**Background**

We fill 19-litre water-cooler bottles in our own depots, and we build and service the handling equipment ourselves. People still stack full bottles by hand. We need a column palletizer robot: a floor-standing machine whose arm takes bottles from an infeed and stacks them on pallets.

**Goals**

- Stack 600 bottles an hour. They arrive in touching rows of three and must stand in touching rows on the pallet.
- Carry 80 kg in the gripper.
- Place the gripper's centre anywhere from 1,150 to 1,700 mm from the machine's axis, over an arc of 270 degrees.
- Stack four layers, with 12 mm boards between them. The underside of the bottle's crown then lies 590 to 2,100 mm above the floor.
- Set bottles down within 10 mm, and accept bottles that stand 4 mm high or low.
- Drop neither load nor bottles if power or air fails. An overrun on any axis must end in the machine's own stops.

**Constraints**

- Bottle: 20 kg, 490 mm tall, 270 mm across. The neck is 49 mm under a 55 mm crown; crown and cap are 40 mm high. The neck can bear the full bottle.
- Pallets: 1,200 x 800 or 1,200 x 1,000 mm, 144 mm high, long side towards the machine.
- Floor area 1,400 x 1,400 mm, ceiling 3.8 m, mass at most 1,500 kg, concrete floor.
- Supply 400 V, 50 Hz, 15 kW, and air at 6 bar. Cabinet, controller and fence belong to the cell.
- Damp indoor hall, 5 to 40 °C; 4,000 hours a year for eight years.
- 20 machines a year, at no more than €60,000 each for parts and labour, without the cabinet.
- Our shop is a steel fabricator with machine tools. It has no foundry, and its longest milling table takes 2,440 mm.

**Design reasoning**

## What a row of full bottles asks for

Three bottles weigh 60 kg, so the 80 kg rating leaves some margin. With a gripper of about 85 kg, the wrist carries 165 kg. At three bottles a pick, 600 an hour means 200 cycles, or 18 s each. The crowns need 2,100 - 590 = 1,510 mm of lift.

## Keeping weight off the turning joints

A gantry with a one-piece ram needs the crown's height, the gripper and the ram's stroke above each other: 2,100 + 460 + 1,510 = 4,070 mm, which is over the ceiling. An articulated arm fits, but its shoulder must hold 165 x 9.81 x 1.7 = 2,750 N m before its own weight is counted.

I choose a slewing column, a lifting carriage and a horizontal elbow. Only the lift works against gravity. A beam sliding past the column would do the elbow's job, but it needs a second set of rails, rack and milled seats. One bought reducer with its own bearing replaces them, which serves the price.

The upper arm is 700 mm and the forearm 1,200 mm. They reach 1,900 mm straight and 922 mm with the elbow at 130 degrees.

The forearm hangs under the upper arm's tip, then steps up 331 mm on its way to the wrist. Without that step the gripper would hang 331 mm lower, and the highest crown would lie at 2,375 - 331 = 2,044 mm, short of the fourth layer.

## Lifting without a counterweight

Carriage and upper arm, about 185 kg, forearm 90, gripper 85 and payload 80 make 440 kg, or 4.3 kN. A counterweight for the 360 kg of arm alone would take the machine from 1,285 to about 1,645 kg, over the limit. So the motor carries everything.

A 5 kW motor of 16 N m drives a 15:1 hypoid gearbox and a module 4 pinion of 20 teeth: 16 x 15 / 0.04 = 6.0 kN, rated at 5.6 kN after losses. The brake holds 28 x 15 / 0.04 = 10.5 kN, 2.4 times the load. For service, an M20 bolt locks the carriage to the column.

Two size 35 rails carry four blocks, 395 mm apart in height. At full reach the tilt is about 4.2 kN m, so each block sees 4,200 / 0.395 / 2 = 5.3 kN.

## Turning torque and play at the end of the arm

At full reach the slewing inertia is about 830 kg m², of which gripper and payload are 165 x 1.9² = 596. The slew pinion gives 540 N m, and the 80:24 mesh makes that 1,800 N m. Without the rotor's share, that reaches 75 deg/s in 0.6 s.

A key's play would add to the mesh's play at the end of the arm. The slew pinion therefore sits on a cone clamping set. The mesh's play, about 0.3 mm at a radius of 200, becomes 2.9 mm at 1,900.

The elbow uses the same 3 kW motor on a 156:1 cycloidal reducer. Its rated 1,070 N m moves about 290 kg m², reaching 110 deg/s in about 0.5 s, again without the rotor. At rest, the output bearing sees 165 x 9.81 x 1.2 plus about 470 for the forearm, or 2,410 N m. At the lift's rated force that grows to about 3,130, against 4,000 permitted.

The wrist has a 0.75 kW motor on a hollow 115:1 reducer. Its 98 N m turns about 12 kg m², and air and signals pass down the middle. Drive and encoder alone wouldn't end an overrun there. So a dog with two 110 J buffers stands on the gripper's disc, and meets a stop under the forearm's nose after 141 degrees each way. With its rotor, the wrist brings about 48 J; if the drive pushes on, its peak torque adds 245 x 0.016 / 0.115 = 34 J. If the buffer's force rises evenly to its 110 J at 16 mm, these 82 J bring it to 2 x √(110 x 82) / 16 = 12 kN. The stop's bracket then sees about 300 MPa, so it is S355. The reducer's output bearing, about 100 mm above the buffer, sees about 1,200 N m, against 1,160 permitted in running; its emergency rating is still to be confirmed. The gripper works either way round, so 180 degrees of turn would do, and 280 are left.

## Holding bottles that touch

Nothing fits between touching bodies. Suction on the caps fails too: 0.06 MPa on a 55 mm circle gives 143 N, against a weight of 196 N. So notched jaws close under the crowns, and the bottles hang by shape, not friction.

Two slides on 25 mm rods carry three acetal jaws each, and toothed belts keep the slides in step. Each rotary air actuator gives 14 / 0.0318 = 440 N at the belt. Air is cheaper here than a fifth servo axis, and pilot check valves lock the jaws if it fails.

The jaws open 148 mm for picking, but only 25 mm beside a standing row. Their fronts then stand 29 mm from the neck's axis, and the crown's radius is 27.5 mm. Sponge pads 40 mm thick press on the caps to steady the row. A hanging bottle squeezes its pad by 10 mm. The jaws close 5 mm under the crowns, so bottles may stand 5 mm high or low, less the arm's sag.

## Steel that this shop can cut, weld and mill

At 20 machines a year, casting patterns don't pay. Column, carriage, arms and platform are S235 sheet, tube and bar, cut, bent and welded. Seats, pilots and their threads are machined after welding, so distortion is cut away.

The column is a 450 x 260 mm box of 6 and 8 mm sheet. Its rails are 2,680 mm long, more than the table takes. The long rail seats therefore stop at 2,440 mm, which covers the blocks' travel, and 200 mm stubs carry the rails' feet.

The forearm is a box of 5 mm sheet, 190 mm wide. Near the nose it opens to let the wrist drive in. Its back plate runs out along both sides in two tapering horns, so that twist passes gradually into the open channel. The riser's foot has a 60 mm radius for the same reason: every swing loads that corner.

Gripper plates are 6061 aluminium, laser-cut and drilled. Pinions are case-hardened 16MnCr5, hobbed and ground. Motors, reducers, slewing ring, rails, rack, actuators and valves are bought. Slew and elbow share one motor type, which saves a spare.

## Leads through four moving joints

Leads enter by one plug in the base and rise through the turntable's 80 mm bore. Those for the arm twist between a clamp on the base plate and another in the column. A closed chain follows the lift to a distribution box in the upper arm. A hanging conduit passes the elbow, and a coil in the wrist barrel takes up the last turn.

## Building it and getting back in

The platform is levelled and anchored first; unanchored, it would rock in a fast swing. The pull on its four M12 anchors must still be checked against the concrete. Base, slewing ring and column follow. The slew gearbox goes in through the column's rear hatch with its pinion fitted, and comes out the same way while the column stays up. The carriage is locked to the column before the lift drive goes in from above. The forearm comes from below, and the gripper is built on a bench. Two cartridges grease the rail blocks; rack and ring teeth are greased by hand.

## Check against the brief

- **600 bottles an hour:** to be tested. At full speed, two 150-degree swings take 4 s, four 1 m lifts 5 s and two full jaw strokes 1.5 s. That leaves 7.5 s of the 18 for acceleration and settling.
- **80 kg:** met for the drives and the elbow's bearing, by the figures above; the load ratings of slewing ring, rails and slide bushes are still to be confirmed. When the lift's brake closes, the elbow bearing sees an estimated 4,030 N m, which only its emergency rating of 8,000 covers.
- **Reach and arc:** met, 922 to 1,900 mm and 300 degrees.
- **Crown heights:** met, 555 to 2,375 mm between limit switches. Bottles can't pass over a standing fourth-layer row, so that layer is filled from the far side.
- **Touching rows:** to be tested. Beside a standing row, the open jaws come nearest to the crown with the corners of their notches, 29 mm out from the neck's axis and 24 to the side. That leaves √(29² + 24²) - 27.5 = 10 mm, against the mesh's play of 2.9. At the infeed, the fully open jaws need the next row held back by about 80 mm. Rows arrive touching, so the buyer must still be asked for a stop there.
- **Set-down within 10 mm:** to be tested. Gearbox play and flexing add to the mesh's 2.9 mm.
- **Bottles 4 mm high or low:** not yet shown. The jaws' 5 mm leave 1 for the arm's sag and the gripper's tilt; if a sum of these takes more, the jaws must close lower.
- **Power or air failure:** met for the load, by the lift's 10.5 kN brake against 4.3 kN. Open for the bottles: check valves lock the jaws, but crowns overlap the notches by only 3 mm, so the jaws' give on trapped air when brakes stop a swing must be worked out.
- **Overrun:** missed on the lift. At full speed its 780 J buffers take 0.5 x 440 x 0.8² = 141 J of motion, 133 from the weight and 301 from the motor's peak force; the rotor's share is still to be added. But their force, about 40 kN, would stop the arm at about 4 g, even with the rotor's inertia. At the bottom, that loads the elbow's bearing with about 2,410 x 5 = 12,000 N m, against 8,000 in an emergency stop. The lift needs hydraulic buffers, whose force stays even over the stroke. Missed too on slew and elbow, which have the same buffers but rely on their limit switches to stop the motors from pushing on. The slew is tight, at about 770 J with its rotor, and if a switch fails, its peak torque adds 3,600 x 0.031 / 0.34 = 330 J. The elbow brings about 590 J, and its peak torque adds 2,690 x 0.031 / 0.265 = 315 J. Both need wider buffers of the same stroke, for about 1,100 J and the thicker forearm's weight; dog, stops and doublers must be checked for their greater force. On the wrist, the 110 J buffers take about 48 + 34 = 82 J, but the emergency rating of its output bearing is still to be confirmed; under 1,200 N m, it needs softer buffers.
- **Floor area and ceiling:** met, 1,250 mm square. The cap is at 3,315 mm, and the cable chain's bend rises to about 3,410.
- **Mass:** met on the estimate of 1,285 kg; to be weighed.
- **Supply:** met for air, as the actuators are rated at 6 bar. The motors' rated 11.75 kW leaves 3.25 for losses, which the drives' data must confirm. Peaks on all axes at once would pass 15 kW, so the controller must stagger them.
- **Bottles and pallets:** met, with limits on where stacks may stand. The elbow's conduit hangs about 570 mm under the arm and reaches 716 mm from the axis, so bottles must stand outside that circle. The arm's tip and the forearm's tail sweep to about 835 mm, so a taller stack beside the arm must stand outside that. On the diagonals, pallets must also clear the platform's corners, 884 mm from the axis. The conduit also clears the base cover by only about 19 mm at the bottom of the lift; if it sways against it in tests, it needs a stay.
- **Damp hall:** to be tested. Bearings are sealed, rail blocks have wipers, and most steel is painted or plated; rails, guide rods and gear teeth are not. Rails and rods must be ordered with a corrosion-proof coating, and the teeth kept greased. The heat of the motors inside column and forearm must be measured at 40 °C.
- **Eight years' duty:** to be tested, but missed at the forearm. The welds round the forearm's horns, at an estimated range of up to about 70 MPa, are the place to inspect. For 200 x 4,000 x 8 = 6.4 million picks, EN 1993-1-9 allows an inspected hand-laid seam 100 x 0.74 / 1.15 = 64 MPa at best. The sheet there must be thicker, by a fatigue calculation, and its weight will load elbow and slew. Reducers, bearings, bushes and twisting leads need life calculations too.
- **€60,000:** not costed; quotes and shop hours must be added up before release. Welded sheet, the shared motor, the single elbow reducer and air-driven jaws serve it.

Neither the new buffers nor the forearm's thicker sheet is in the model below yet, and both hold up its release.

design.py (build123d, millimetres) builds the pieces and their assembly, and ends with product, the parts list, where each made piece names the folder of its shop programs. Its other words: bodies: what moves as one, the first standing still; joins: how the copies of a body hold; joints: a tree, each at 0 in the pose drawn; stops: copies that meet at the end of a range; loops: pins that close a linkage; couples: gears, screws, belts and cables; cables: drawn only; order: each copy with the way it comes from, and how far; show: about six seconds of the product at work; stands: false if it is held, hung or bolted down; mounted: what a wall, door or bench holds; limp: a chain's hinge; yearly: how many are made in a year; spec: the ratings, loads, sizes and flows of such a product; drives: what moves each axis; tools: tool points with their payload; unit: two parts of one bought reducer or screw. Part 1 of 6:

FILE: design.py
from collections import namedtuple
from functools import cache
from itertools import accumulate
from math import acos, atan2, cos, degrees, hypot, pi, radians, sin, sqrt, tan

from build123d import *


# ---------------------------------------------------------------- axes
SLEW, ELBOW, WRIST = 42, -101, 60
UPPER_ARM, FOREARM = 700, 1200
DECK_Z, TURNTABLE_Z, ARM_Z = 190, 429, 1750  # above the floor
ELBOW_GAP, GRIPPER_DROP = 15, 115
SLEW_SWING, ELBOW_SWING, WRIST_SWING = 150, 130, 140
LIFT_DOWN, LIFT_UP = 880, 1020  # from buffer to buffer; the lowest layer on a floor pallet takes 805
JAW_STROKE, JAW_RELEASE = 150, 25  # beside a row that already stands, the jaws open only by the second
JAW_SHUT = JAW_STROKE - 2  # the jaws close on the necks before the slides meet their stops
SLEW_RATIO, LIFT_RATIO, ELBOW_RATIO, WRIST_RATIO = 70, 15, 156, 115

BASE = Pos(0, 0, DECK_Z)
COLUMN = Pos(0, 0, TURNTABLE_Z) * Rot(0, 0, SLEW)
ARM = Pos(0, 0, ARM_Z) * Rot(0, 0, SLEW)
FORE = ARM * Pos(UPPER_ARM, 0, -ELBOW_GAP) * Rot(0, 0, ELBOW)
GRIP = FORE * Pos(FOREARM, 0, -GRIPPER_DROP) * Rot(0, 0, WRIST)

# ---------------------------------------------------------------- shop standards
CLEAR = {4: 4.5, 5: 5.5, 6: 6.6, 8: 9, 10: 11, 12: 13.5, 16: 17.5, 20: 22}
SINK = {5: (10, 5.5), 6: (11, 6.5), 8: (15, 9), 10: (18, 11), 12: (20, 13), 16: (26, 17)}
PITCH = {4: 0.7, 5: 0.8, 6: 1, 8: 1.25, 10: 1.5, 12: 1.75, 16: 2, 20: 2.5, 24: 3}
PLAY, LEAD_IN = 0.05, 0.5
SKIM, SHOULDER = 1, 5  # milled off a round seat, and the step beside a long one, once it is welded in
BUFFER_D, BUFFER_END, BUFFER_H, BUFFER_STUD = 72, 50, 74, 22  # at each end of slew, lift and elbow; 780 J in 31 of stroke
UP, DOWN = Rot(0, 0, 0), Rot(180, 0, 0)  # the way that a screw's head looks
FRONT, BACK = Rot(0, 90, 0), Rot(0, -90, 0)
LEFT, RIGHT = Rot(-90, 0, 0), Rot(90, 0, 0)
HALVES = [Rot(0, 0, 0), Rot(0, 0, 180)]
QUARTERS = [Rot(0, 0, 90 * k) for k in range(4)]
ABOVE, BELOW = (Align.CENTER, Align.CENTER, Align.MIN), (Align.CENTER, Align.CENTER, Align.MAX)


def seats(facing, xs, ys, zs):
    """A grid of places where screws sit or holes start."""
    return [Pos(x, y, z) * facing for x in xs for y in ys for z in zs]


def ring(facing, circle, count, z, start=0, x=0, y=0):
    """Places on a bolt circle about an upright axis."""
    angles = [radians(start + 360 * k / count) for k in range(count)]
    return [Pos(x + circle / 2 * cos(a), y + circle / 2 * sin(a), z) * facing for a in angles]


def both(size, middle=0):
    return (middle - size, middle + size)


def row(first, pitch, count):
    return [first + pitch * k for k in range(count)]


def within(frames, places):
    return [frame * place for frame in frames for place in places]


# ---------------------------------------------------------------- platform and base (z from the deck)
PLATFORM, DECK_T = 1250, 8
FRAME_W, FRAME_H, FRAME_T, FRAME_R = 50, 90, 4, 8
CROSS_Y, PAD, PAD_T = 275, 70, 20
FOOT_AT = PLATFORM / 2 - FRAME_W - PAD / 2
FOOT_PAD_Z = -90
FOOT_D, FOOT_STEM, FOOT_THREAD, FOOT_HEX_Z = 120, 160, 24, 52
ANCHOR_TOP, FOOT_BORE = FOOT_STEM + 18, 15  # each hollow stem passes an M12 anchor, and the 14 hammer bit that drills for it
PLINTH, PLINTH_T, PLINTH_HOLE = 800, 45, 200
BASE_BOLTS = seats(UP, both(325), both(335), [PLINTH_T])
JACK_SCREWS = within(QUARTERS, [Pos(360, -270, 50)])
PEDESTAL_R, PEDESTAL_T, PEDESTAL_H, PEDESTAL_GAP = 265, 12, 84, 30
SEAT_D, SEAT_BORE, SEAT_T, RECESS = 570, 420, 30, 3
SEAT_HOLDS = ring(UP, SEAT_D - 14, 8, SEAT_T, 7.5)  # holes that hold it on the machine's table
SEAT_Z = PLINTH_T + PEDESTAL_H
RING_Z = SEAT_Z + SEAT_T - RECESS
RING_D, RACE_D, RING_H, RING_STEP = 640, 540, 46, 10
SEAT_RECESS_D, TABLE_RECESS_D = RACE_D + 0.5, RING_D + 0.3  # room for a ring that is centred to IT9
RING_MODULE, RING_TEETH, SLEW_TEETH = 5, 80, 24
SLEW_ADDENDUM, SLEW_BACKLASH = 0.9, 0.15  # of ring and pinion each: the short tips pass the gearbox's pilot
INNER_CIRCLE = 475
INNER_BOLTS = ring(UP, INNER_CIRCLE, 24, RING_H - SINK[16][1])
OUTER_CIRCLE, OUTER_COUNT = 600, 24
OCTAGON, SKIRT_H, SKIRT_T, SKIRT_R, SKIRT_HOLE = 760, 203, 2, 2, 670
OCTAGON_SIDE = OCTAGON * tan(radians(22.5))
NOTCH_W, NOTCH_H, SEAM = 116, 80, 0.5
STRAP_W, STRAP_H, STRAP_T = 60, 192, 5
SKIRT_SCREWS = [Pos(15, side * OCTAGON / 2, z) * facing for side, facing in ((-1, RIGHT), (1, LEFT)) for z in row(13, 85, 3)]
SKIRT_LUGS = [Rot(0, 0, a) * Pos(OCTAGON / 2, 0, PLINTH_T) for a in (135, 225)]
SKIRT_LUG_W, SKIRT_LUG_H, SKIRT_LUG_FOOT, SKIRT_LUG_T = 50, 85, 38, 3
SKIRT_LUG_SCREW = Pos(24, 0, SKIRT_LUG_T)
PLUG_X, PLUG_Z, PLUG_PLATE_W, PLUG_PLATE_H, PLUG_PLATE_T = 290, 48, 100, 96, 6
PLUG_SCREWS = seats(FRONT, [PLUG_PLATE_T + 5], both(30), both(34, PLUG_Z))
DOG_R, DOG_T, DOG_W, DOG_L, DOG_HEAD_W, DOG_HEAD_H = 342, 40, 50, 144, 124, 45  # hangs behind the column, outside the ring
STOP_R, STOP_Z, STOP_X, STOP_BACK, STOP_ANGLE = 340, 55, (305, 370), 43, 180 - SLEW_SWING - 1  # a stop on each side of the plug
SLEW_BUFFER = Rot(0, 0, STOP_ANGLE) * Pos(STOP_R, -DOG_W / 2 - BUFFER_H, STOP_Z) * LEFT
SLEW_FLAG_R, SLEW_SWITCH_GAP = 165, 1.5  # a screw's head, and how close it passes the switch at each end of the range
SLEW_SWITCH_ANGLES = both(180 - SLEW_SWING - 3)  # the head's flank trips it 2.9 to 2.3 degrees before this; screwing the switch in or out sets the angle
SWITCH_L, SWITCH_GAP, SWITCH_LUG_W, SWITCH_LUG_H, SWITCH_LUG_T, SWITCH_Z = 50, 3, 40, 75, 6, 56
TERMINAL_L, TERMINAL_D, TERMINAL_T, LOCK_WASHER_T, EARTH_THREAD = 22, 6, 1, 0.7, 12
BASE_EARTH = Pos(272, -130, PLINTH_T) * Rot(0, 0, 90)
TRUNK = (10, 10, 14, 12, 12, 10)  # air, wrist, lift, elbow, encoders, signals
BASE_LEADS = (*TRUNK, 12, 8, 4, 4, 4, 4, 4)  # and the slew motor's two, the four lift switches' and the column's earth
BASE_LANES = [(y, z) for z, count in ((9, 5), (25, 5), (41, 3)) for y in row(-7.5 * (count - 1), 15, count)]
BASE_CLAMP_X, BASE_CLAMP_H = 120, 48
BASE_CLAMP_SCREWS = seats(UP, [BASE_CLAMP_X], both(48), [BASE_CLAMP_H])

# ---------------------------------------------------------------- column (z from the turntable)
TURNTABLE_D, TURNTABLE_T, DISC_T, CABLE_BORE, WELD_ROOM = 660, 30, 3, 80, 8
TURNTABLE_BOLTS = ring(UP, OUTER_CIRCLE, OUTER_COUNT, -SINK[16][1])
TURNTABLE_HOLDS = seats(UP, both(200), both(60), [0])  # holes that hold it on the machine's table
EAR_W, DOG_SCREWS = 136, seats(UP, [-DOG_R], row(-48, 32, 4), [-SINK[16][1]])
SLEW_FLAG = Pos(-SLEW_FLAG_R, 0, -TURNTABLE_T) * DOWN
ACCESS_D, ACCESS_HOLES, ACCESS_PLUG_D = 30, ring(UP, INNER_CIRCLE, 2, 0, 205), 26  # the way to the inner ring's screws
DISC_SCREW_X, DISC_SCREW_Y = (-190, 215), both(130)
COLUMN_W, COLUMN_H, COLUMN_BACK, COLUMN_FACE = 450, 2880, -150, 110
SHELL_T, SHELL_R, FACE_T, CAP_X = 6, 8, 8, 220
DIAPHRAGM_Z, DIAPHRAGM_HOLE = (850, 1700, 2350), (170, 300)
TENON_W, TENON_Y, TENON_PLAY = 40, (-180, 20, 160), 0.3  # the diaphragms reach through the face, and are welded from outside
LIFTING_EYES = seats(UP, [0], both(COLUMN_W / 2 - SHELL_T - PAD / 2), [COLUMN_H])  # threads for two M20 eye bolts
TRUNK_LANES = [(x, y) for y in (0, 18) for x in row(-18, 18, 3)]
RELIEF_X, RELIEF_T = -75, 24
RELIEF_SCREWS = seats(DOWN, [-125], both(18, 9), [-RELIEF_T])
COLUMN_EARTH = Pos(-110, 60, 0)
HATCH_W, HATCH_LOW, HATCH_TOP, HATCH_LAP, HATCH_T = 300, 60, 1130, 30, 2
HATCH_OPENINGS = ((HATCH_LOW, 700), (900, HATCH_TOP))  # under and over the lowest diaphragm
HATCH_SCREWS = seats(BACK, [COLUMN_BACK - HATCH_T], both(HATCH_W / 2 + 16), row(HATCH_LOW + 10, 210, 6))
PIN_HOLE = Pos(-25, -COLUMN_W / 2, 1585) * RIGHT
GUARD_STRIP_X, GUARD_STRIP_Y, GUARD_STRIP_Z, GUARD_STRIP_W, GUARD_STRIP_T = COLUMN_FACE + 28, -208, (25, 2865), 16, 4
GUARD_TAB_W, GUARD_TAB_T = 40, 6
GUARD_SCREWS = seats(RIGHT, [GUARD_STRIP_X], [GUARD_STRIP_Y - GUARD_STRIP_T], row(185, 630, 5))
BAR_W, BAR_H = 45, 30
RAIL_Y, RAIL_Z, RAIL_W, RAIL_H, RAIL_PITCH, RAIL_COUNT, RAIL_END = 120, 120, 34, 29, 80, 34, 20  # size 35 profile rail
RAIL_SCREWS = seats(FRONT, [RAIL_H - 12], [0], row(RAIL_END, RAIL_PITCH, RAIL_COUNT))
RAILS = seats(UP, [COLUMN_FACE + BAR_H], both(RAIL_Y), [RAIL_Z])
STUB_COUNT = 3  # screws below the blocks' travel have a seat of their own, as the longest table takes 2440
RAIL_L, RAIL_SEAT_L, STUB_L = ((count - 1) * RAIL_PITCH + 2 * RAIL_END for count in (RAIL_COUNT, RAIL_COUNT - STUB_COUNT, STUB_COUNT))
RAIL_SEAT_Y = -3
BLOCK_W, BLOCK_L, BLOCK_H, BLOCK_HOLES = 70, 112, 55, 50
RACK_MODULE, RACK_TEETH, RACK, LIFT_TEETH, RACK_HOLE_Y = 4, 170, 40, 20, -62
RACK_SEAT_W, RACK_SEAT_Y, RAIL_GROOVE_W = 100, -96, 40  # one bar under the rack and the rail beside it
RACK_L = RACK_TEETH * pi * RACK_MODULE
RACK_LINE = -LIFT_TEETH * RACK_MODULE / 2
RACK_BACK = RACK_LINE + RACK_MODULE - RACK
RACK_SCREWS = seats(FRONT, [RACK - SINK[8][1]], [RACK_HOLE_Y], row(5 * pi * RACK_MODULE, 10 * pi * RACK_MODULE, RACK_TEETH // 10))
LIFT_AXIS_Z = 93  # over the arm's underside
RACK_Z = ARM_Z + LIFT_AXIS_Z - TURNTABLE_Z - 79 * pi * RACK_MODULE
RACK_PLACE = Pos(COLUMN_FACE + BAR_H, 0, RACK_Z)
RACK_SEAT = Pos(COLUMN_FACE + BAR_H, 0, RAIL_Z + RAIL_L - RAIL_SEAT_L)
RAIL_BACK = -RAIL_Y - RAIL_W / 2
LUG_L, LUG_W, LUG_T, LUG_HOLE, STOP_Y = 70, 60, 80, 40, 40
LUG_TAP = Pos(LUG_HOLE, 0, -LUG_T) * DOWN
SLOW_DOWN, OVERTRAVEL, LIFT_SWITCH_Y = 200, 40, 195  # how far a slow-down and a limit switch lie before each buffer
LOCK_X, LOCK_Z, LOCK_PITCH = 70, 260, 200  # the service lock, on the carriage's far side
LOCK_HOLES = seats(LEFT, [LOCK_X], [COLUMN_W / 2], row(ARM_Z - TURNTABLE_Z + LOCK_Z - 4 * LOCK_PITCH, LOCK_PITCH, 9))
SLEW_DRIVE = Pos(0, -RING_MODULE * (RING_TEETH - SLEW_TEETH) / 2, 0)
GEARBOX_H, GEARBOX_PILOT, GEARBOX_FLANGE_W, GEARBOX_FLANGE_T, GEARBOX_SCREW_X = 190, 135, 192, 15, 84  # the pinion passes the pilot's bore
SLEW_GEARBOX_SCREWS = seats(UP, both(GEARBOX_SCREW_X), both(20) + both(50), [GEARBOX_FLANGE_T])  # a long bit reaches them past gearbox and motor
SLEW_DOWEL = Pos(-GEARBOX_SCREW_X, 0, 0)
PINION_W, PINION_BORE, PINION_SHOULDER, LIFT_BACKLASH = 50, 40, 35, 0.3
CONE_D, CONE_L, CONE_GRIP, CONE_END_D, CONE_SLIT = 75, 54, 44, 68, 1.5  # the slew pinion's clamping set 40 x 75: no play, and 2800 N m against a peak of 1080
CONE_CIRCLE, CONE_RELEASE_THREAD = 55, 12
CONE_SCREWS = ring(UP, CONE_CIRCLE, 8, CONE_L)[1:]  # the slit takes the eighth place
CONE_RELEASES = ring(UP, CONE_CIRCLE, 4, CONE_L, 22.5)  # its own screws, moved to these threads, press the cones apart, and the pinion slides off
LIP_BORE, LIP_T = CONE_END_D + 2, (CONE_L - CONE_GRIP) / 2  # the slew pinion stops on the set's outer ring with this lip
UNDERCUT_R, UNDERCUT_T, UNDERCUT_W, UNDERCUT_RAMP = 0.8, 0.3, 2.5, 1.1  # DIN 509 E, for the grinding wheel before the lip
KEY_W, KEY_H, KEY_L, KEY_SEAT, KEYWAY_TO = 12, 8, 40, 15, 23.3  # DIN 6885 key for a shaft of 40
END_WASHER_D, END_WASHER_T = 56, 6
DUCT_H, DUCT_W, DUCT_T, DUCT_R, DUCT_TIP = 100, 60, 4, 8, -325
ARM_DUCT_Y, ARM_DUCT_Z = -260, 408
CHAIN_W, CHAIN_T, CHAIN_PITCH, CHAIN_WALL, CHAIN_X, BRACKET_L = 135, 50, 58, 12, 73, 80
FIXED_RUN, BEND_LINKS, MOVING_RUN, LINK_SWING = 12, 8, 9, 30
CHAIN_Y = (DUCT_W - CHAIN_T) / 2
CHAIN_SPAN = CHAIN_PITCH / tan(pi / 2 / BEND_LINKS)
COLUMN_DUCT = Pos(DUCT_TIP, ARM_DUCT_Y + CHAIN_SPAN, ARM_Z + ARM_DUCT_Z - TURNTABLE_Z - (FIXED_RUN - MOVING_RUN) * CHAIN_PITCH)
CHAIN_PLATE_H, CHAIN_PLATE_T, CHAIN_PLATE_LAP = 70, 5, 30
CHAIN_PLATE = Pos(0, (DUCT_W + CHAIN_PLATE_T) / 2, 0)
CHAIN_SCREW_X, CHAIN_SCREW_Z = both((CHAIN_W - CHAIN_WALL) / 2), (20, 45)
DUCT_CAP_T, DUCT_CAP_LAP = 1.5, 24
DUCT_CAP_SCREWS = [Pos(x, side * (DUCT_W / 2 + DUCT_CAP_T), -14) * facing for x in (40, 120) for side, facing in ((-1, RIGHT), (1, LEFT))]
DUCT_MOUTH = Rot(0, 45, 0) * Rot(180, 0, 0)
DUCT_FLANGE_W, DUCT_FLANGE_H, DUCT_FLANGE_T = 140, 120, 6
DUCT_ROOT = COLUMN_BACK - DUCT_FLANGE_T - DUCT_TIP
DUCT_FLANGE_SCREWS = seats(BACK, [DUCT_ROOT], both(56), both(42, -DUCT_H / 2))

# ---------------------------------------------------------------- carriage and upper arm (z from the arm's underside)
PLATE_X, PLATE_T, CARRIAGE_W, CARRIAGE_LOW, ARM_H = COLUMN_FACE + BAR_H + BLOCK_H, 20, 460, -103, 417
ROOT_X, PLATE_BACK = PLATE_X + PLATE_T, PLATE_X - SHOULDER
TRACK_W = 80  # the milled seats of the blocks
TRACK_Y = (BLOCK_W / 2 - RAIL_Y - TRACK_W / 2, RAIL_Y)  # the blocks beside the rack lie against the edge of theirs; the others find their own place
PLATE_EYES = seats(UP, [PLATE_X + 8], both(50), [ARM_H])  # threads for two M12 eye bolts
PLATE_HOLDS = seats(FRONT, [ROOT_X], both(180), (60, 300))  # holes that hold it on the machine's table
CHEEK_X, CHEEK_T, CHEEK_NOTCH_X, CHEEK_NOTCH_Z, LUBRICATOR_W = 113, 6, 167, (-80, -19), 32
PLATE_Y = CARRIAGE_W / 2 - CHEEK_T
CHEEK_SCREWS = [Pos(202, side * CARRIAGE_W / 2, z) * facing for side, facing in ((-1, RIGHT), (1, LEFT)) for z in (84, 238)]
CAM_X, CAM_W, CAM_T = 125, 45, 6  # as long as the carriage, so that a lift switch stays covered
LOCK_LUG_X, LOCK_LUG_H, LOCK_LUG_T = (35, 185), 60, 25
LOCK = Pos(LOCK_X, CARRIAGE_W / 2 + LOCK_LUG_T, LOCK_Z) * LEFT
LUBRICATORS = [Pos(0, 0, sum(CHEEK_NOTCH_Z) / 2) * turn * Pos(0, 0, -sum(CHEEK_NOTCH_Z) / 2) for turn in (UP, DOWN)]
LUBRICATOR_SCREWS = seats(RIGHT, [PLATE_X + PLATE_T / 2], [6 - PLATE_Y], both(18, sum(CHEEK_NOTCH_Z) / 2))
BLOCKS = seats(UP, [COLUMN_FACE + BAR_H], both(RAIL_Y), (-40, 355))
BLOCK_SCREWS = seats(FRONT, [BLOCK_H + PLATE_T], both(BLOCK_HOLES / 2), both(BLOCK_HOLES / 2))
ROOT_W, ARM_TAPER, KNEE_X, ARM_SLOPE, ARM_T, ARM_R = 400, 7, 390, 29.5, 6, 8
SHOULDER_X, TIP_X, FLOOR_T, RIB_X, RIB_H, ARM_COVER_T = 755, 832, 16, 490, 290, 2.5
TAB, TAB_T, ROOF_TAB_X, COVER_TAB_X, COVER_SEAM_X = 25, 6, (245, 360), (415, 505, 585), 545
LIFT_MOTOR_X, LIFT_MOTOR_Z, HYPOID, HYPOID_PILOT, HYPOID_FLANGE, HYPOID_FLANGE_T = 295, 180, 150, 100, (212, 136), 15
HYPOID_SEAT = Pos(ROOT_X, 0, LIFT_AXIS_Z) * FRONT
HYPOID_SCREWS = seats(FRONT, [ROOT_X + HYPOID_FLANGE_T], both(94), row(LIFT_AXIS_Z - 55, 55, 3))
LIFT_OUTPUT = Pos(ROOT_X + 2, 0, LIFT_AXIS_Z) * FRONT * Rot(0, 0, -90)
CYCLOID_D, CYCLOID_PILOT, CYCLOID_OUTPUT, CYCLOID_FLANGE_T, CYCLOID_H, CYCLOID_SPIGOT = 238, 202, 182, 25, 190, 80
CYCLOID_SEAT_D, CYCLOID_Z = CYCLOID_D + 2, FLOOR_T - SKIM
CYCLOID_SCREWS = ring(UP, 220, 16, CYCLOID_Z + CYCLOID_FLANGE_T, 11.25)
HUB_T = 20 - SKIM  # under its seat
HUB_SCREWS = ring(DOWN, 125, 12, -HUB_T, 15)
HUB_DOWEL = Pos(-50, 0, 0)
ELBOW_FLAG_R = 150  # a screw's head, which trips a switch at each end of the range
DOUBLER_X, DOUBLER_L, DOUBLER_T, DOUBLER_H = 448, 60, 30, 45  # backs each side where an elbow buffer strikes it
ELBOW_SWITCHES = [Pos(UPPER_ARM, 0, 0) * Rot(0, 0, a) * Pos(ELBOW_FLAG_R, 0, 0) for a in both(ELBOW_SWING + 3.5)]
ARM_DUCT = Pos(DUCT_TIP, ARM_DUCT_Y, ARM_DUCT_Z)
DUCT_END, SLEEVE, SLEEVE_X = 320, 80, 262
SLEEVE_Y, SLEEVE_Z = ROOT_W / 2 - (SLEEVE_X - ROOT_X) * tan(radians(ARM_TAPER)), ARM_DUCT_Z - DUCT_H / 2
ROOF_GLANDS, ROOF_GLAND_D = seats(UP, [240], both(125), [ARM_H]), 32  # split glands, whose holes pass the motor's plugs
LOOP_GLAND = Pos(365, 135, 0) * DOWN
BOX_X, BOX_L, BOX_W, BOX_H, BOX_PLUG_H = 440, 210, 92, 184, 45
POWER_PLUG_D, SIGNAL_PLUG_D, SMALL_PLUG_D, SOCKET_STEP, SOCKET_DEPTH = 26, 22, 18, 6, 10  # they pass every hole on their leads' ways
BOX_ROWS = (  # power along the rib, behind a partition; encoders and signals; and the plain earth studs
    (POWER_PLUG_D, ("lift in", "elbow in", "wrist in", "elbow", "lift", "wrist")),
    (SIGNAL_PLUG_D, ("signals in", "encoders in", "elbow encoder", "right switch", "left switch", "wrist encoder")),
    (SMALL_PLUG_D, ("lift encoder", "arm earth", "spare", "forearm earth", "wrist switch", "gripper")))
BOX_PLUGS = {name: (d, x, y) for x, (d, names) in zip(row(BOX_X + 30, -30, 3), BOX_ROWS) for y, name in zip(row(-87.5, 35, 6), names)}
BOX_STUDS = ("arm earth", "spare", "forearm earth")
BOX_SOCKETS = {d: [Pos(*BOX_PLUGS[name][1:], FLOOR_T + BOX_H) for name in names if name not in BOX_STUDS] for d, names in BOX_ROWS}
UNION_X, UNION_Y, UNION_Z = BOX_X - 34, BOX_L / 2 + 10, (130, 200)  # the air passes outside the box
BOX_SCREWS = seats(UP, [BOX_X], both(BOX_L / 2 + 10), [FLOOR_T + 4])
ARM_EARTH = Pos(330, -140, FLOOR_T)

# ---------------------------------------------------------------- forearm (z from its hub face)
FORE_W, FORE_H, FORE_T, FORE_R, FORE_END, END_RETURN = 190, 200, 5, 6, 100, 60
RISER_X, RISE, THROAT_X, CHIN, HEEL_X = 510, 131, 695, (660, -65), 525
RISER_R = 60  # the riser sweeps into the forearm's top
FORE_TOP, FORE_INSIDE = RISE + FORE_H, FORE_W - 2 * FORE_T
HUB_X, HUB_WINDOW, HUB_SEAT_D = 445, 148, CYCLOID_OUTPUT + 2
ELBOW_STOP, ELBOW_STOP_W = Pos(375, 0, SKIM) * Rot(0, 0, 135), 80  # stands on the hub plate behind the riser
ELBOW_BUFFERS = within(QUARTERS[:2], [Pos(ELBOW_STOP_W / 2, 0, 44) * FRONT])
CORNER_HOLDS = seats(UP, both(75), both(72), [SKIM])  # holes that hold hub and wrist plate on the machine's table
WRIST_PLATE_X, WRIST_PLATE_T = FOREARM - 115, 15
LID_X, LID_LAP, LID_T = 820, 30, 2
HORN_KNEE, HORN_END, HORN_R = 990, 1085, 650  # under the lid the back runs out along the sides
HORN_GAP, HORN_ROOT_R = 90, 40  # the wrist motor's plugs pass between the horns' roots
LID_TABS = seats(UP, [FOREARM + 75], both((FORE_INSIDE - TAB) / 2), [FORE_TOP])
LID_SCREWS = seats(UP, (LID_X + LID_LAP / 2, FOREARM + 75), both((FORE_INSIDE - TAB) / 2), [FORE_TOP + LID_T])
END_SCREW = Pos(FORE_END, 0, 20) * FRONT
FORE_ENDS = [Rot(0, 0, 180) * Pos(0, 0, -FORE_H), Pos(FOREARM, 0, RISE)]
CAP_D, CAP_T, CAP_H, CAP_BOSS = 184, 5, 24, (130, 110)
CAP_SCREWS = ring(DOWN, 168, 4, -CAP_T, 45)
WRIST_DRIVE = Pos(FOREARM, 0, RISE + WRIST_PLATE_T)
WRIST_PILOT, WRIST_FOOT_D, WRIST_INPUT_X, WRIST_INPUT_Z = 120, 160, 105, 79
NOSE_RING_T = 5
WRIST_SCREWS = ring(DOWN, 142, 8, -WRIST_PLATE_T, 22.5)
WRIST_SEAT_D, WRIST_SWITCH_R = WRIST_FOOT_D + 2, 92
WRIST_EARTH = Pos(-100, 72, SKIM) * HALVES[1]

# ---------------------------------------------------------------- wrist and gripper (z from the top plate's underside)
TOP_PLATE_W, TOP_PLATE_T, GRIPPER_W = 280, 20, 770
PILLAR_D, PILLAR_H, PILLAR_THREAD, PILLAR_AT = 30, 100, 26, both(80)
PILLAR_SPIGOT_D, PILLAR_SPIGOT_H, PILLAR_RECESS = 20, 3, 3.2
DISC_D, WRIST_DISC_T, DISC_BORE, DISC_RECESS = 280, 12, 70, 2
BARREL_D, BARREL_BORE, POST_D, POST_H, TIE_CIRCLE = 105, 85, 18, 63, 125
FLANGE_D, FLANGE_T, NECK_D, NECK_H, NECK_BORE, NECK_WALL = 160, 15, 84, 26, 71, 12
OUTPUT_CIRCLE, OUTPUT_SPIGOT, WRIST_BORE, REGISTER = 56, 40, 25, 4
DISC_Z = TOP_PLATE_T + PILLAR_H
FLANGE_Z = DISC_Z + WRIST_DISC_T + POST_H
OUTPUT_Z = FLANGE_Z + FLANGE_T + NECK_H
FLANGE_SCREWS = ring(DOWN, OUTPUT_CIRCLE, 6, -NECK_WALL, 30)
FLANGE_DOWEL = Pos(OUTPUT_CIRCLE / 2, 0, 0)
BARREL_DOWEL = Pos((BARREL_D + BARREL_BORE) / 4, 0, 0)  # one at each end clocks the gripper to the flange
FLAG_X, FLAG_W, FLAG_T = 66, 18, 2
WRIST_DOG_R, WRIST_DOG_L, WRIST_DOG_W, WRIST_DOG_H = 115, 40, 50, 50  # stands on the disc, with a buffer on each side
WRIST_BUFFER_D, WRIST_BUFFER_END, WRIST_BUFFER_H, WRIST_BUFFER_STUD = 40, 28, 40, 12  # 110 J in 16 of stroke
WRIST_DOG = Pos(-WRIST_DOG_R, 0, DISC_Z + WRIST_DISC_T)
WRIST_DOG_SCREWS = seats(DOWN, [0], both(14), [-WRIST_DISC_T])
WRIST_BUFFERS = within(HALVES, [Pos(0, WRIST_DOG_W / 2, 30) * LEFT])
WRIST_STOP_X, WRIST_STOP_LOW, STOP_BRACKET_W, STOP_BRACKET_T = (119, 147), -100, 124, 12  # from the wrist's axis, and from the nose's underside
BEAM_L, BEAM_W, BEAM_H, BEAM_T, BEAM_R, BEAM_CORNER = 735, 76, 125, 4, 4, 12
BEAM_PAD_W, BEAM_PAD_T = 30, 10
BEAM_OUT, BEAM_IN = -GRIPPER_W / 2, BEAM_W - GRIPPER_W / 2
BELT_Y, BELT_Z, PULLEY_X = (BEAM_OUT + BEAM_IN) / 2, -76, 210
PULLEY_R, PULLEY_TEETH, PULLEY_FLANGE_D, PULLEY_W, BELT_W, BELT_T = 31, 20, 70, 36, 25, 2.5  # AT10
BEAM_SCREWS = seats(UP, row(-120, 120, 3), [BELT_Y], [TOP_PLATE_T])
STAY_D, STAY_L, STAY_THREAD = 14, BEAM_W - 2 * BEAM_T, 14
STAYS = [Pos(x, BEAM_OUT, z) * RIGHT for x, z in ((-330, -24), (-330, -100), (-110, -24), (-110, BELT_Z), (325, -100))]
WEB_SCREWS = within(STAYS, [Pos(0, 0, -BEAM_W) * DOWN])
ACTUATOR = Pos(PULLEY_X, BEAM_OUT, BELT_Z)
ACTUATOR_W, ACTUATOR_T, BARREL_Z, ACTUATOR_BARREL, ACTUATOR_REACH, ACTUATOR_CAP, ACTUATOR_SHAFT = 56, 60, 23, 46, 112, 28, 16
ACTUATOR_SCREWS = seats(LEFT, both(20), [BEAM_T], both(20))
BARREL_ENDS = within([Pos(0, -ACTUATOR_T / 2, BARREL_Z)], HALVES)
BARREL_SCREWS = seats(FRONT, [ACTUATOR_REACH + 6], both(17), both(17))
EYE_T, EYE_REACH, TENSION_X, SMALL_LUG, SMALL_LUG_T = 16, 125, -270, 24, 8
GUARD_D, GUARD_R, GUARD_Z = 6, 12, -118
GUARD_LONG, GUARD_SHORT = ((15, 237, 310), -155), ((-300, -232, -70), -141)
SLIDE_X, SLIDE_T, SLIDE_W, SLIDE_H, SLIDE_WINDOW = 303, 12, 606, 145, (20, -45, 68)
ROD_Y, ROD_Z, ROD_D, BUSH_L, BUSH_D, BUSH_FLANGE, BUSH_FLANGE_T = 165, -35, 25, 112, 40, 50, 8  # flanged plain bush, 25 long type
BUSH_LAND, BUSH_PLAY, BUSH_RELIEF = 30, 0.05, 1  # a PTFE liner at each end
BUSH_SCREWS = seats(BACK, [-BUSH_FLANGE_T], both(18), both(18))
ROD_BLOCK_L, ROD_BLOCK_W, ROD_BLOCK_H = 2 * (SLIDE_X - BUSH_L - JAW_STROKE), 64, 80
ROD_BLOCK_SCREWS = seats(DOWN, both(28), both(22), [-ROD_BLOCK_H])
ROD_BLOCK_DOWELS = seats(UP, both(28), [0], [0])
ROD_BLOCKS = seats(UP, [0], both(ROD_Y), [0])
ROD_PLAY, ROD_THREAD, ROD_WASHER_D, ROD_WASHER_T = 0.02, 18, 34, 4
CLAMP_X, CLAMP_L, CLAMP_SPAN, BELT_ARM_T, BELT_ARM_Y, BELT_ARM_W = 152, 36, 18, 12, -285, 32
BELT_ARM_Z = BELT_Z + PULLEY_R + BELT_T + PLAY
CLAMP_SCREWS = seats(UP, [CLAMP_X], both(CLAMP_SPAN, BELT_Y), [BELT_ARM_Z + BELT_ARM_T])
BELT_ARM_SCREWS = seats(FRONT, [SLIDE_X + SLIDE_T - SINK[6][1]], both(8, BELT_ARM_Y), [BELT_ARM_Z + BELT_ARM_T / 2])
RUNS = [Pos(0, 0, BELT_Z) * turn * Pos(0, 0, -BELT_Z) for turn in (UP, DOWN)]  # the upper run of one belt, the lower of the other
APRON_T, APRON_R, APRON_W, APRON_TOP, APRON_LOW, APRON_TOE = 6, 8, 600, -96, -203, 195
APRON_SCREWS = seats(FRONT, [SLIDE_X + SLIDE_T + APRON_T], row(-250, 100, 6), [-132])
BOTTLE_PITCH, NECK, BOTTLE_CAP = 270, 49, 40  # a 19 litre bottle: its neck under the 55 crown, and the height of crown and cap
JAWS = seats(UP, [JAW_SHUT], row(-BOTTLE_PITCH, BOTTLE_PITCH, 3), [APRON_LOW])
JAW_L, JAW_W, JAW_T, JAW_GAP, HOLDER_X, HOLDER_L, HOLDER_W, HOLDER_T = 92, 76, 20, 4, 38, 54, 60, 22
HOLDER_SCREWS = seats(UP, [70], both(20), [APRON_T])
JAW_SCREWS = seats(DOWN, (50, 80), [0], [-HOLDER_T - JAW_T])
JAW_LUG_X = 130
CAP_PLATE, CAP_PLATE_T, CAP_POST_L, CAP_POST_GRIP = (170, 600), 8, 120, 20
CAP_PAD, CAP_PAD_T, CAP_PAD_SQUEEZE = (80, 60), 40, 10  # one over each bottle; hanging on the jaws, its cap squeezes the pad by a quarter
CAP_PLATE_Z = APRON_LOW - HOLDER_T + BOTTLE_CAP + CAP_PAD_T - CAP_PAD_SQUEEZE  # its underside, set by its nuts
CAP_PADS = seats(UP, [0], [jaw.position.Y for jaw in JAWS], [CAP_PLATE_Z])
SENSOR_X, SENSOR_Y, SENSOR_TUBE, SENSOR_TUBE_L, SENSOR_TUBE_T, SENSOR_H = 290, -57, 50, 30, 3, 35
SENSOR = Pos(SENSOR_X, SENSOR_Y, APRON_LOW - SENSOR_TUBE)
SENSOR_ENDS, SENSOR_LENS_Y = (-22, 58), 44  # its long end is turned inward, so that the beam passes 13 from the middle bottle's axis
SENSOR_SCREWS = seats(DOWN, [0], both(13), [-SENSOR_H])
VALVES, JUNCTION = Pos(-65, -300, TOP_PLATE_T), Pos(105, -265, TOP_PLATE_T)
VALVE_SCREWS = seats(UP, both(32), [45], [22])
JUNCTION_SCREWS = seats(DOWN, [0], both(25), [-TOP_PLATE_T])
JUNCTION_PLUG = Pos(-40, 90, 60) * BACK
REGULATORS = seats(UP, (-110, -35), [-218], [TOP_PLATE_T])
AIR_COCK = Pos(118, 10, TOP_PLATE_T)

# ---------------------------------------------------------------- servo motors: flange sizes to IEC 72, lengths
Servo = namedtuple("Servo", "frame spigot circle screw flange shaft stub key length")
TURN_SERVO = Servo(142, 130, 165, 10, 14, 28, 60, 8, 260)
LIFT_SERVO = TURN_SERVO._replace(length=280)
WRIST_SERVO = Servo(90, 80, 100, 6, 10, 19, 40, 6, 190)
MOTOR_PLUG_H = 52
SLEW_MOTOR = SLEW_DRIVE * Pos(0, 0, GEARBOX_H) * Rot(0, 0, 90)
LIFT_MOTOR = Pos(LIFT_MOTOR_X, 0, LIFT_MOTOR_Z)
ELBOW_MOTOR = Pos(UPPER_ARM, 0, CYCLOID_H)
WRIST_INPUT = Pos(-WRIST_INPUT_X, 0, WRIST_INPUT_Z) * BACK


# ================================================================ features
def holes(places, d, depth, skip=0):
    """Drills into the open part: from each place, against its z, after skipping some way."""
    with Locations(*[place * Pos(0, 0, -skip) for place in places]):
        Cylinder(d / 2, depth, align=BELOW, mode=Mode.SUBTRACT)


def blind_taps(places, size, depth, skip=0):
    """Threads of that depth, with their core holes drilled three pitches further."""
    holes(places, size, depth, skip)
    holes(places, size - PITCH[size], depth + 3 * PITCH[size], skip)


def sunk_holes(places, size, depth):
    """Clearance holes with counterbores for cap screws that sit at these places."""
    holes(places, CLEAR[size], depth)
    holes(places, SINK[size][0], SINK[size][1], -SINK[size][1])


def block(xs, ys, zs, mode=Mode.ADD):
    """A box between the given limits."""
    with Locations((min(xs), min(ys), min(zs))):
        Box(*(abs(b - a) for a, b in (xs, ys, zs)), align=Align.MIN, mode=mode)


def stack(steps, at=UP, play=0, mode=Mode.ADD):
    """Cylinders (diameter, from, to) on one axis; with play, the room in which they turn."""
    for d, low, high in steps:
        with Locations(at * Pos(0, 0, low - play)):
            Cylinder(d / 2 + play, high - low + 2 * play, align=ABOVE, mode=mode)


def outline(points, plane=Plane.XY, radii=None):
    """A polygon on a plane; radii rounds the corners that it numbers."""
    area = sum(a[0] * b[1] - b[0] * a[1] for a, b in zip(points, [*points[1:], points[0]]))
    with BuildSketch(plane) as sketch:
        Polygon(*(points if area > 0 else points[::-1]), align=None)
        for corner, radius in (radii or {}).items():
            fillet(sketch.vertices().sort_by_distance((*points[corner], 0))[0], radius)
    return sketch.sketch


def bent(points, thickness, radius, plane=Plane.XY, rolled=None):
    """The section of a bent sheet: one face runs through the points, and the metal lies to the left of it. rolled: corners with a radius of their own."""
    face = [Vector(p) for p in points]
    left = [Vector(a.Y - b.Y, b.X - a.X).normalized() for a, b in zip(face, face[1:])]
    back = [p + (m + n) * (thickness / (1 + m.dot(n))) for p, m, n in zip(face, [left[0], *left], [*left, left[-1]])]
    radii = {}
    for k, (m, n) in enumerate(zip(left, left[1:]), 1):
        outside, inner = m.cross(n).Z > 0, (rolled or {}).get(k, radius)
        radii[k], radii[-1 - k] = inner + thickness * outside, inner + thickness * (not outside)
    return outline([(p.X, p.Y) for p in face + back[::-1]], plane, radii)


def box_section(plane, width, height, wall, radius):
    with BuildSketch(plane) as sketch:
        RectangleRounded(width, height, radius)
        RectangleRounded(width - 2 * wall, height - 2 * wall, radius - wall, mode=Mode.SUBTRACT)
    return sketch.sketch


def window(plane, width, height, radius, depth):
    """Cuts an opening with round corners, to both sides of the plane."""
    with BuildSketch(plane) as sketch:
        RectangleRounded(width, height, radius)
    extrude(sketch.sketch, depth, both=True, mode=Mode.SUBTRACT)


def vents(plane, depth):
    """Six slots, to both sides of the plane."""
    with BuildSketch(plane) as sketch:
        with GridLocations(1, 14, 1, 6):
            SlotOverall(110, 6)
    extrude(sketch.sketch, depth, both=True, mode=Mode.SUBTRACT)


def saw_off(point, normal):
    """Cuts away what lies on the normal's side of a plane."""
    split(bisect_by=Plane(point, z_dir=normal), keep=Keep.BOTTOM)


def spur_teeth(module, teeth, backlash, addendum=1, dedendum=1.25, root_radius=0):
    """Involute teeth of 20 degrees; the first points along x."""
    pitch = module * teeth / 2
    base, tip, root = pitch * cos(radians(20)), pitch + addendum * module, pitch - dedendum * module
    involute = lambda r: tan(acos(min(base / r, 1))) - acos(min(base / r, 1))
    half = lambda r: (pi * module / 2 - backlash) / (2 * pitch) + involute(pitch) - involute(r)
    point = lambda r, angle: (r * cos(angle), r * sin(angle))
    low = max(base, root)
    flank = [low + (tip - low) * (k / 5) ** 1.5 for k in range(6)]
    with BuildSketch() as sketch:
        with BuildLine():
            for k in range(teeth):
                middle, step = 2 * pi * k / teeth, 2 * pi / teeth
                for side in (-1, 1):
                    Spline(*[point(r, middle + side * half(r)) for r in flank])
                    if low > root:
                        Line(point(root, middle + side * half(low)), point(low, middle + side * half(low)))
                ThreePointArc(point(tip, middle - half(tip)), point(tip, middle), point(tip, middle + half(tip)))
                ThreePointArc(point(root, middle + half(low)), point(root, middle + step / 2), point(root, middle + step - half(low)))
        make_face()
        if root_radius:
            fillet([v for v in sketch.vertices() if hypot(v.X, v.Y) < root + 0.01], root_radius)
    return sketch.sketch


def rims(part, d, *heights):
    """The circular edges of that diameter, at those heights."""
    circles = part.edges().filter_by(GeomType.CIRCLE)
    return [e for e in circles if abs(2 * e.radius - d) < 0.001 and any(abs(e.arc_center.Z - z) < 0.001 for z in heights)]


def hexagon(flats, low, high, mode=Mode.ADD):
    with BuildSketch(Plane.XY.offset(low)) as sketch:
        RegularPolygon(flats / 2, 6, major_radius=False)
    extrude(sketch.sketch, high - low, mode=mode)


# ================================================================ standard parts
FLATS = {5: 8, 6: 10, 8: 13, 10: 16, 12: 18, 16: 24, 20: 30, 24: 36}
SOCKET = {5: 4, 6: 5, 8: 6, 10: 8, 12: 10, 16: 14}


@cache
def make_cap_screw(size, length):
    """ISO 4762."""
    head = {5: 8.5, 6: 10, 8: 13, 10: 16, 12: 18, 16: 24}[size]
    with BuildPart() as screw:
        stack([(size, -length, 0), (head, 0, size)])
        chamfer(rims(screw, size, -length) + rims(screw, head, size), 0.6)
        hexagon(SOCKET[size], size * 0.45, size, Mode.SUBTRACT)
    return screw.part


@cache
def make_button_screw(size, length):
    """ISO 7380."""
    head, height, socket = {4: (7.6, 2.2, 2.5), 5: (9.5, 2.75, 3), 6: (10.5, 3.3, 4), 8: (14, 4.4, 5)}[size]
    with BuildPart() as screw:
        stack([(size, -length, 0), (head, 0, height)])
        fillet(rims(screw, head, height), 0.85 * height)
        hexagon(socket, 0.4 * height, height, Mode.SUBTRACT)
    return screw.part


@cache
def make_hex_bolt(size, length):
    """ISO 4017."""
    with BuildPart() as bolt:
        stack([(size, -length, 0)])
        chamfer(rims(bolt, size, -length), 0.6)
        hexagon(FLATS[size], 0, {8: 5.3, 12: 7.5, 20: 12.5}[size])
    return bolt.part


@cache
def make_set_screw(size, length):
    """ISO 4026."""
    with BuildPart() as screw:
        stack([(size, -length, 0)])
        chamfer(rims(screw, size, -length), 0.6)
        hexagon(size / 2, -0.39 * length, 0, Mode.SUBTRACT)
    return screw.part


@cache
def make_nut(size, height):
    """ISO 4032, and the thin ISO 4035."""
    with BuildPart() as nut:
        hexagon(FLATS[size], 0, height)
        stack([(size, 0, height)], mode=Mode.SUBTRACT)
    return nut.part


@cache
def make_washer(bore, d, thickness):
    """ISO 7089, and other plain rings."""
    with BuildPart() as washer:
        stack([(d, 0, thickness)])
        stack([(bore, 0, thickness)], mode=Mode.SUBTRACT)
    return washer.part


@cache
def make_dowel(d, length):
    """ISO 2338."""
    with BuildPart() as dowel:
        stack([(d, 0, length)])
        chamfer(rims(dowel, d, 0, length), d / 10)
    return dowel.part


@cache
def make_stud(size, length):
    """DIN 976."""
    with BuildPart() as stud:
        stack([(size, -length, 0)])
        chamfer(rims(stud, size, -length, 0), 0.6)
    return stud.part


@cache
def make_key():
    with BuildPart() as key:
        with BuildSketch(Plane.YZ.offset(KEY_SEAT)):
            SlotOverall(KEY_L, KEY_W, rotation=90)
        extrude(amount=KEY_H)
    return key.part


def solid_buffer(d, end, height, thread, stud):
    with BuildPart() as buffer:
        with BuildSketch(Plane.XZ):
            with BuildLine():
                Polyline((end / 2, 0), (thread / 2, 0), (thread / 2, -stud), (0, -stud), (0, height), (end / 2, height))
                ThreePointArc((end / 2, height), (d / 2, height / 2), (end / 2, 0))
            make_face()
        revolve(axis=Axis.Z)
    return buffer.part


def make_buffer():
    return solid_buffer(BUFFER_D, BUFFER_END, BUFFER_H, 16, BUFFER_STUD)


def make_wrist_buffer():
    return solid_buffer(WRIST_BUFFER_D, WRIST_BUFFER_END, WRIST_BUFFER_H, 8, WRIST_BUFFER_STUD)


def make_ring_terminal():
    with BuildPart() as terminal:
        stack([(12, 0, TERMINAL_T)])
        block((0, 14), both(TERMINAL_D / 2 + 1), (0, TERMINAL_T))
        stack([(TERMINAL_D, 12, TERMINAL_L)], Pos(0, 0, TERMINAL_D / 2 + 0.5) * FRONT)
        stack([(6.4, 0, TERMINAL_T)], mode=Mode.SUBTRACT)
    return terminal.part


def make_grommet(hole, bore, wall):
    with BuildPart() as grommet:
        stack([(hole + 6, 0, 3), (hole, -wall, 0), (hole + 2, -wall - 3, -wall)])
        if bore:
            stack([(bore, -wall - 3, 3)], mode=Mode.SUBTRACT)
    return grommet.part


@cache
def make_switch():
    """An inductive switch, M12 x 1, which senses at z = 0."""
    with BuildPart() as switch:
        stack([(12, 0, SWITCH_L)])
        chamfer(rims(switch, 12, 0, SWITCH_L), 0.6)
    return switch.part


def make_blanking_plug():
    with BuildPart() as plug:
        stack([(12, -8, 0), (24, 0, 2.5)])
        chamfer(rims(plug, 24, 2.5), 1)
        hexagon(6, -3, 2.5, Mode.SUBTRACT)
    return plug.part


@cache
def make_gland(thread, flats, bore):
    with BuildPart() as gland:
        stack([(thread, -10, 0), (flats - 2, 0, 24)])
        fillet(rims(gland, flats - 2, 24), 3)
        hexagon(flats, 0, 7)
        stack([(bore, -10, 24)], mode=Mode.SUBTRACT)
    return gland.part


# ================================================================ drives
def rotor_steps(servo):
    """Shaft, journals, magnet core, brake disc and encoder disc."""
    s = servo
    return [(s.shaft, -s.stub, 0), (s.shaft + 2, 0, 0.94 * s.length), (0.54 * s.frame, 0.15 * s.length, 0.65 * s.length),
            (0.66 * s.frame, 0.78 * s.length, 0.8 * s.length), (0.3 * s.frame, 0.88 * s.length, 0.93 * s.length)]


def motor_screws(servo):
    return ring(UP, servo.circle, 4, servo.flange, 45)


def motor_sockets(servo):
    return seats(UP, [servo.frame / 2 + 14], both(20), [servo.length - 6])

def make_motor_plug():
    """A keyed round plug, held by its threaded sleeve."""
    with BuildPart() as plug:
        stack([(20, -10, 0), (26, 0, 20), (21, 20, 36), (18, 36, MOTOR_PLUG_H)])
        hexagon(21, 36, 44)
        chamfer(rims(plug, 26, 20), 1.5)
    return plug.part


@cache
def make_servo_case(servo):
    s, half = servo, servo.frame / 2
    corner = s.circle / 2 / sqrt(2) - 1.1 * s.screw
    with BuildPart() as case:
        with BuildSketch():
            RectangleRounded(s.frame, s.frame, s.screw / 2)
        extrude(amount=s.length)
        for turn in QUARTERS:
            with Locations(turn * Pos(corner, corner, s.flange)):
                Box(half, half, s.length, align=Align.MIN, mode=Mode.SUBTRACT)
            with Locations(*within([turn], seats(UP, [half], row(-corner / 2, corner / 2, 3), [0.15 * s.length]))):
                Box(4, 5, 0.6 * s.length, align=ABOVE, mode=Mode.SUBTRACT)
        stack([(s.spigot - PLAY, -3.5, 0)])
        if s is TURN_SERVO:  # terminal box with its gland
            block((half, half + 60), both(36), (28, 108))
            stack([(30, 108, 132)], Pos(half + 34, 0, 0))
        else:  # power and encoder sockets
            for y in both(20):
                block((half - 2, half + 28), both(14, y), (s.length - 34, s.length - 6))
            holes(motor_sockets(s), 20, 12)
        holes(motor_screws(s), CLEAR[s.screw], s.flange)
        stack(rotor_steps(s), play=PLAY, mode=Mode.SUBTRACT)
    return case.part


@cache
def make_servo_rotor(servo):
    with BuildPart() as rotor:
        stack(rotor_steps(servo))
        block((0, servo.shaft / 2 + 3), both(servo.key / 2), (5 - servo.stub, -12))
    return rotor.part


def input_steps(servo):
    sun = [(24, -servo.stub - 30, -8)] if servo is TURN_SERVO else []  # in line with its output, it reaches into it
    return [(servo.shaft + 18, -servo.stub - 6, -8), *sun]


@cache
def make_input_hub(servo):
    """The reducer's input, which is keyed on the motor's shaft."""
    with BuildPart() as hub:
        stack(input_steps(servo))
        stack([(servo.shaft, -servo.stub - 1, -8)], mode=Mode.SUBTRACT)
        block((0, servo.shaft / 2 + 3.3), both(servo.key / 2), (-servo.stub - 1, -8), Mode.SUBTRACT)
    return hub.part


def motor_seat(servo, at):
    """The recess, threads and rooms that a reducer has for its motor."""
    stack([(servo.spigot, -4, 0), (servo.shaft + 10, -9, 0)], at, mode=Mode.SUBTRACT)
    stack(input_steps(servo), at, PLAY, Mode.SUBTRACT)
    holes(within([at], motor_screws(servo)), servo.screw, 2 * servo.screw, servo.flange)


SHAFT_END = 1 - PINION_SHOULDER - PINION_W
KEY_PLACE = Pos(0, 0, -PINION_SHOULDER - PINION_W / 2)
SHAFT_TAP, SHAFT_THREAD = Pos(0, 0, SHAFT_END) * DOWN, 28
PLANET_STEPS = [(55, -PINION_SHOULDER, 40), (110, 40, 123)]
HYPOID_STEPS = [(PINION_BORE, SHAFT_END, 140), (55, -PINION_SHOULDER, 20), (120, 20, 50)]
CYCLOID_STEPS = [(CYCLOID_SPIGOT - PLAY, -ELBOW_GAP - 6, 0), (CYCLOID_OUTPUT, -ELBOW_GAP, 20), (150, 20, 70), (165, 70, 85), (50, 85, 123)]
WRIST_FACE = OUTPUT_Z - GRIPPER_DROP - RISE - WRIST_PLATE_T
WRIST_STEPS = [(100, WRIST_FACE, 10), (60, 10, 50), (116, 50, 108), (40, 108, 124)]


def make_slew_output():
    end = -PINION_SHOULDER - CONE_L - 1
    with BuildPart() as output:
        stack([(PINION_BORE, end, -PINION_SHOULDER), *PLANET_STEPS])
        chamfer(rims(output, PINION_BORE, end), 1)
        stack(input_steps(TURN_SERVO), Pos(0, 0, GEARBOX_H), 0.5, Mode.SUBTRACT)
    return output.part


def make_lift_output():
    with BuildPart() as output:
        stack(HYPOID_STEPS)
        chamfer(rims(output, PINION_BORE, SHAFT_END), 1)
        add(KEY_PLACE * make_key(), mode=Mode.SUBTRACT)
        holes([SHAFT_TAP], 12, SHAFT_THREAD)
    return output.part


def make_slew_gearbox():
    half = TURN_SERVO.frame / 2
    with BuildPart() as housing:
        stack([(GEARBOX_PILOT - PLAY, -25, 0), (138, 0, GEARBOX_H)])
        chamfer(rims(housing, GEARBOX_PILOT - PLAY, -25), 1)
        block(both(GEARBOX_FLANGE_W / 2), both(half), (0, GEARBOX_FLANGE_T))
        block(both(half), both(half), (GEARBOX_H - 26, GEARBOX_H))
        holes(SLEW_GEARBOX_SCREWS, CLEAR[12], GEARBOX_FLANGE_T)
        holes([SLEW_DOWEL * DOWN], 10, GEARBOX_FLANGE_T)
        motor_seat(TURN_SERVO, Pos(0, 0, GEARBOX_H))
        stack(PLANET_STEPS, play=PLAY, mode=Mode.SUBTRACT)
    return housing.part


def make_lift_gearbox():
    back, front = ROOT_X + HYPOID_FLANGE_T, LIFT_MOTOR_X + HYPOID / 2
    with BuildPart() as housing:
        stack([(HYPOID_PILOT - PLAY, -PLATE_T, 0)], HYPOID_SEAT)
        chamfer(housing.edges().filter_by(GeomType.CIRCLE).sort_by(Axis.X)[0], 1)
        block((ROOT_X, back), both(HYPOID_FLANGE[0] / 2), both(HYPOID_FLANGE[1] / 2, LIFT_AXIS_Z))
        block((back, front), both(HYPOID / 2), both(HYPOID / 2, LIFT_AXIS_Z))
        block(both(HYPOID / 2, LIFT_MOTOR_X), both(HYPOID / 2), (LIFT_MOTOR_Z - 24, LIFT_MOTOR_Z))
        holes(HYPOID_SCREWS, CLEAR[12], HYPOID_FLANGE_T)
        motor_seat(LIFT_SERVO, LIFT_MOTOR)
        stack(HYPOID_STEPS, LIFT_OUTPUT, PLAY, Mode.SUBTRACT)
    return housing.part


def make_elbow_reducer():
    half = TURN_SERVO.frame / 2
    with BuildPart() as housing:
        stack([(CYCLOID_PILOT - PLAY, -5, CYCLOID_Z), (CYCLOID_D, CYCLOID_Z, CYCLOID_Z + CYCLOID_FLANGE_T), (190, CYCLOID_Z, 105), (130, 105, CYCLOID_H)])
        block(both(half), both(half), (CYCLOID_H - 24, CYCLOID_H))
        holes(CYCLOID_SCREWS, CLEAR[10], CYCLOID_FLANGE_T)
        motor_seat(TURN_SERVO, Pos(0, 0, CYCLOID_H))
        stack(CYCLOID_STEPS, play=PLAY, mode=Mode.SUBTRACT)
    return housing.part
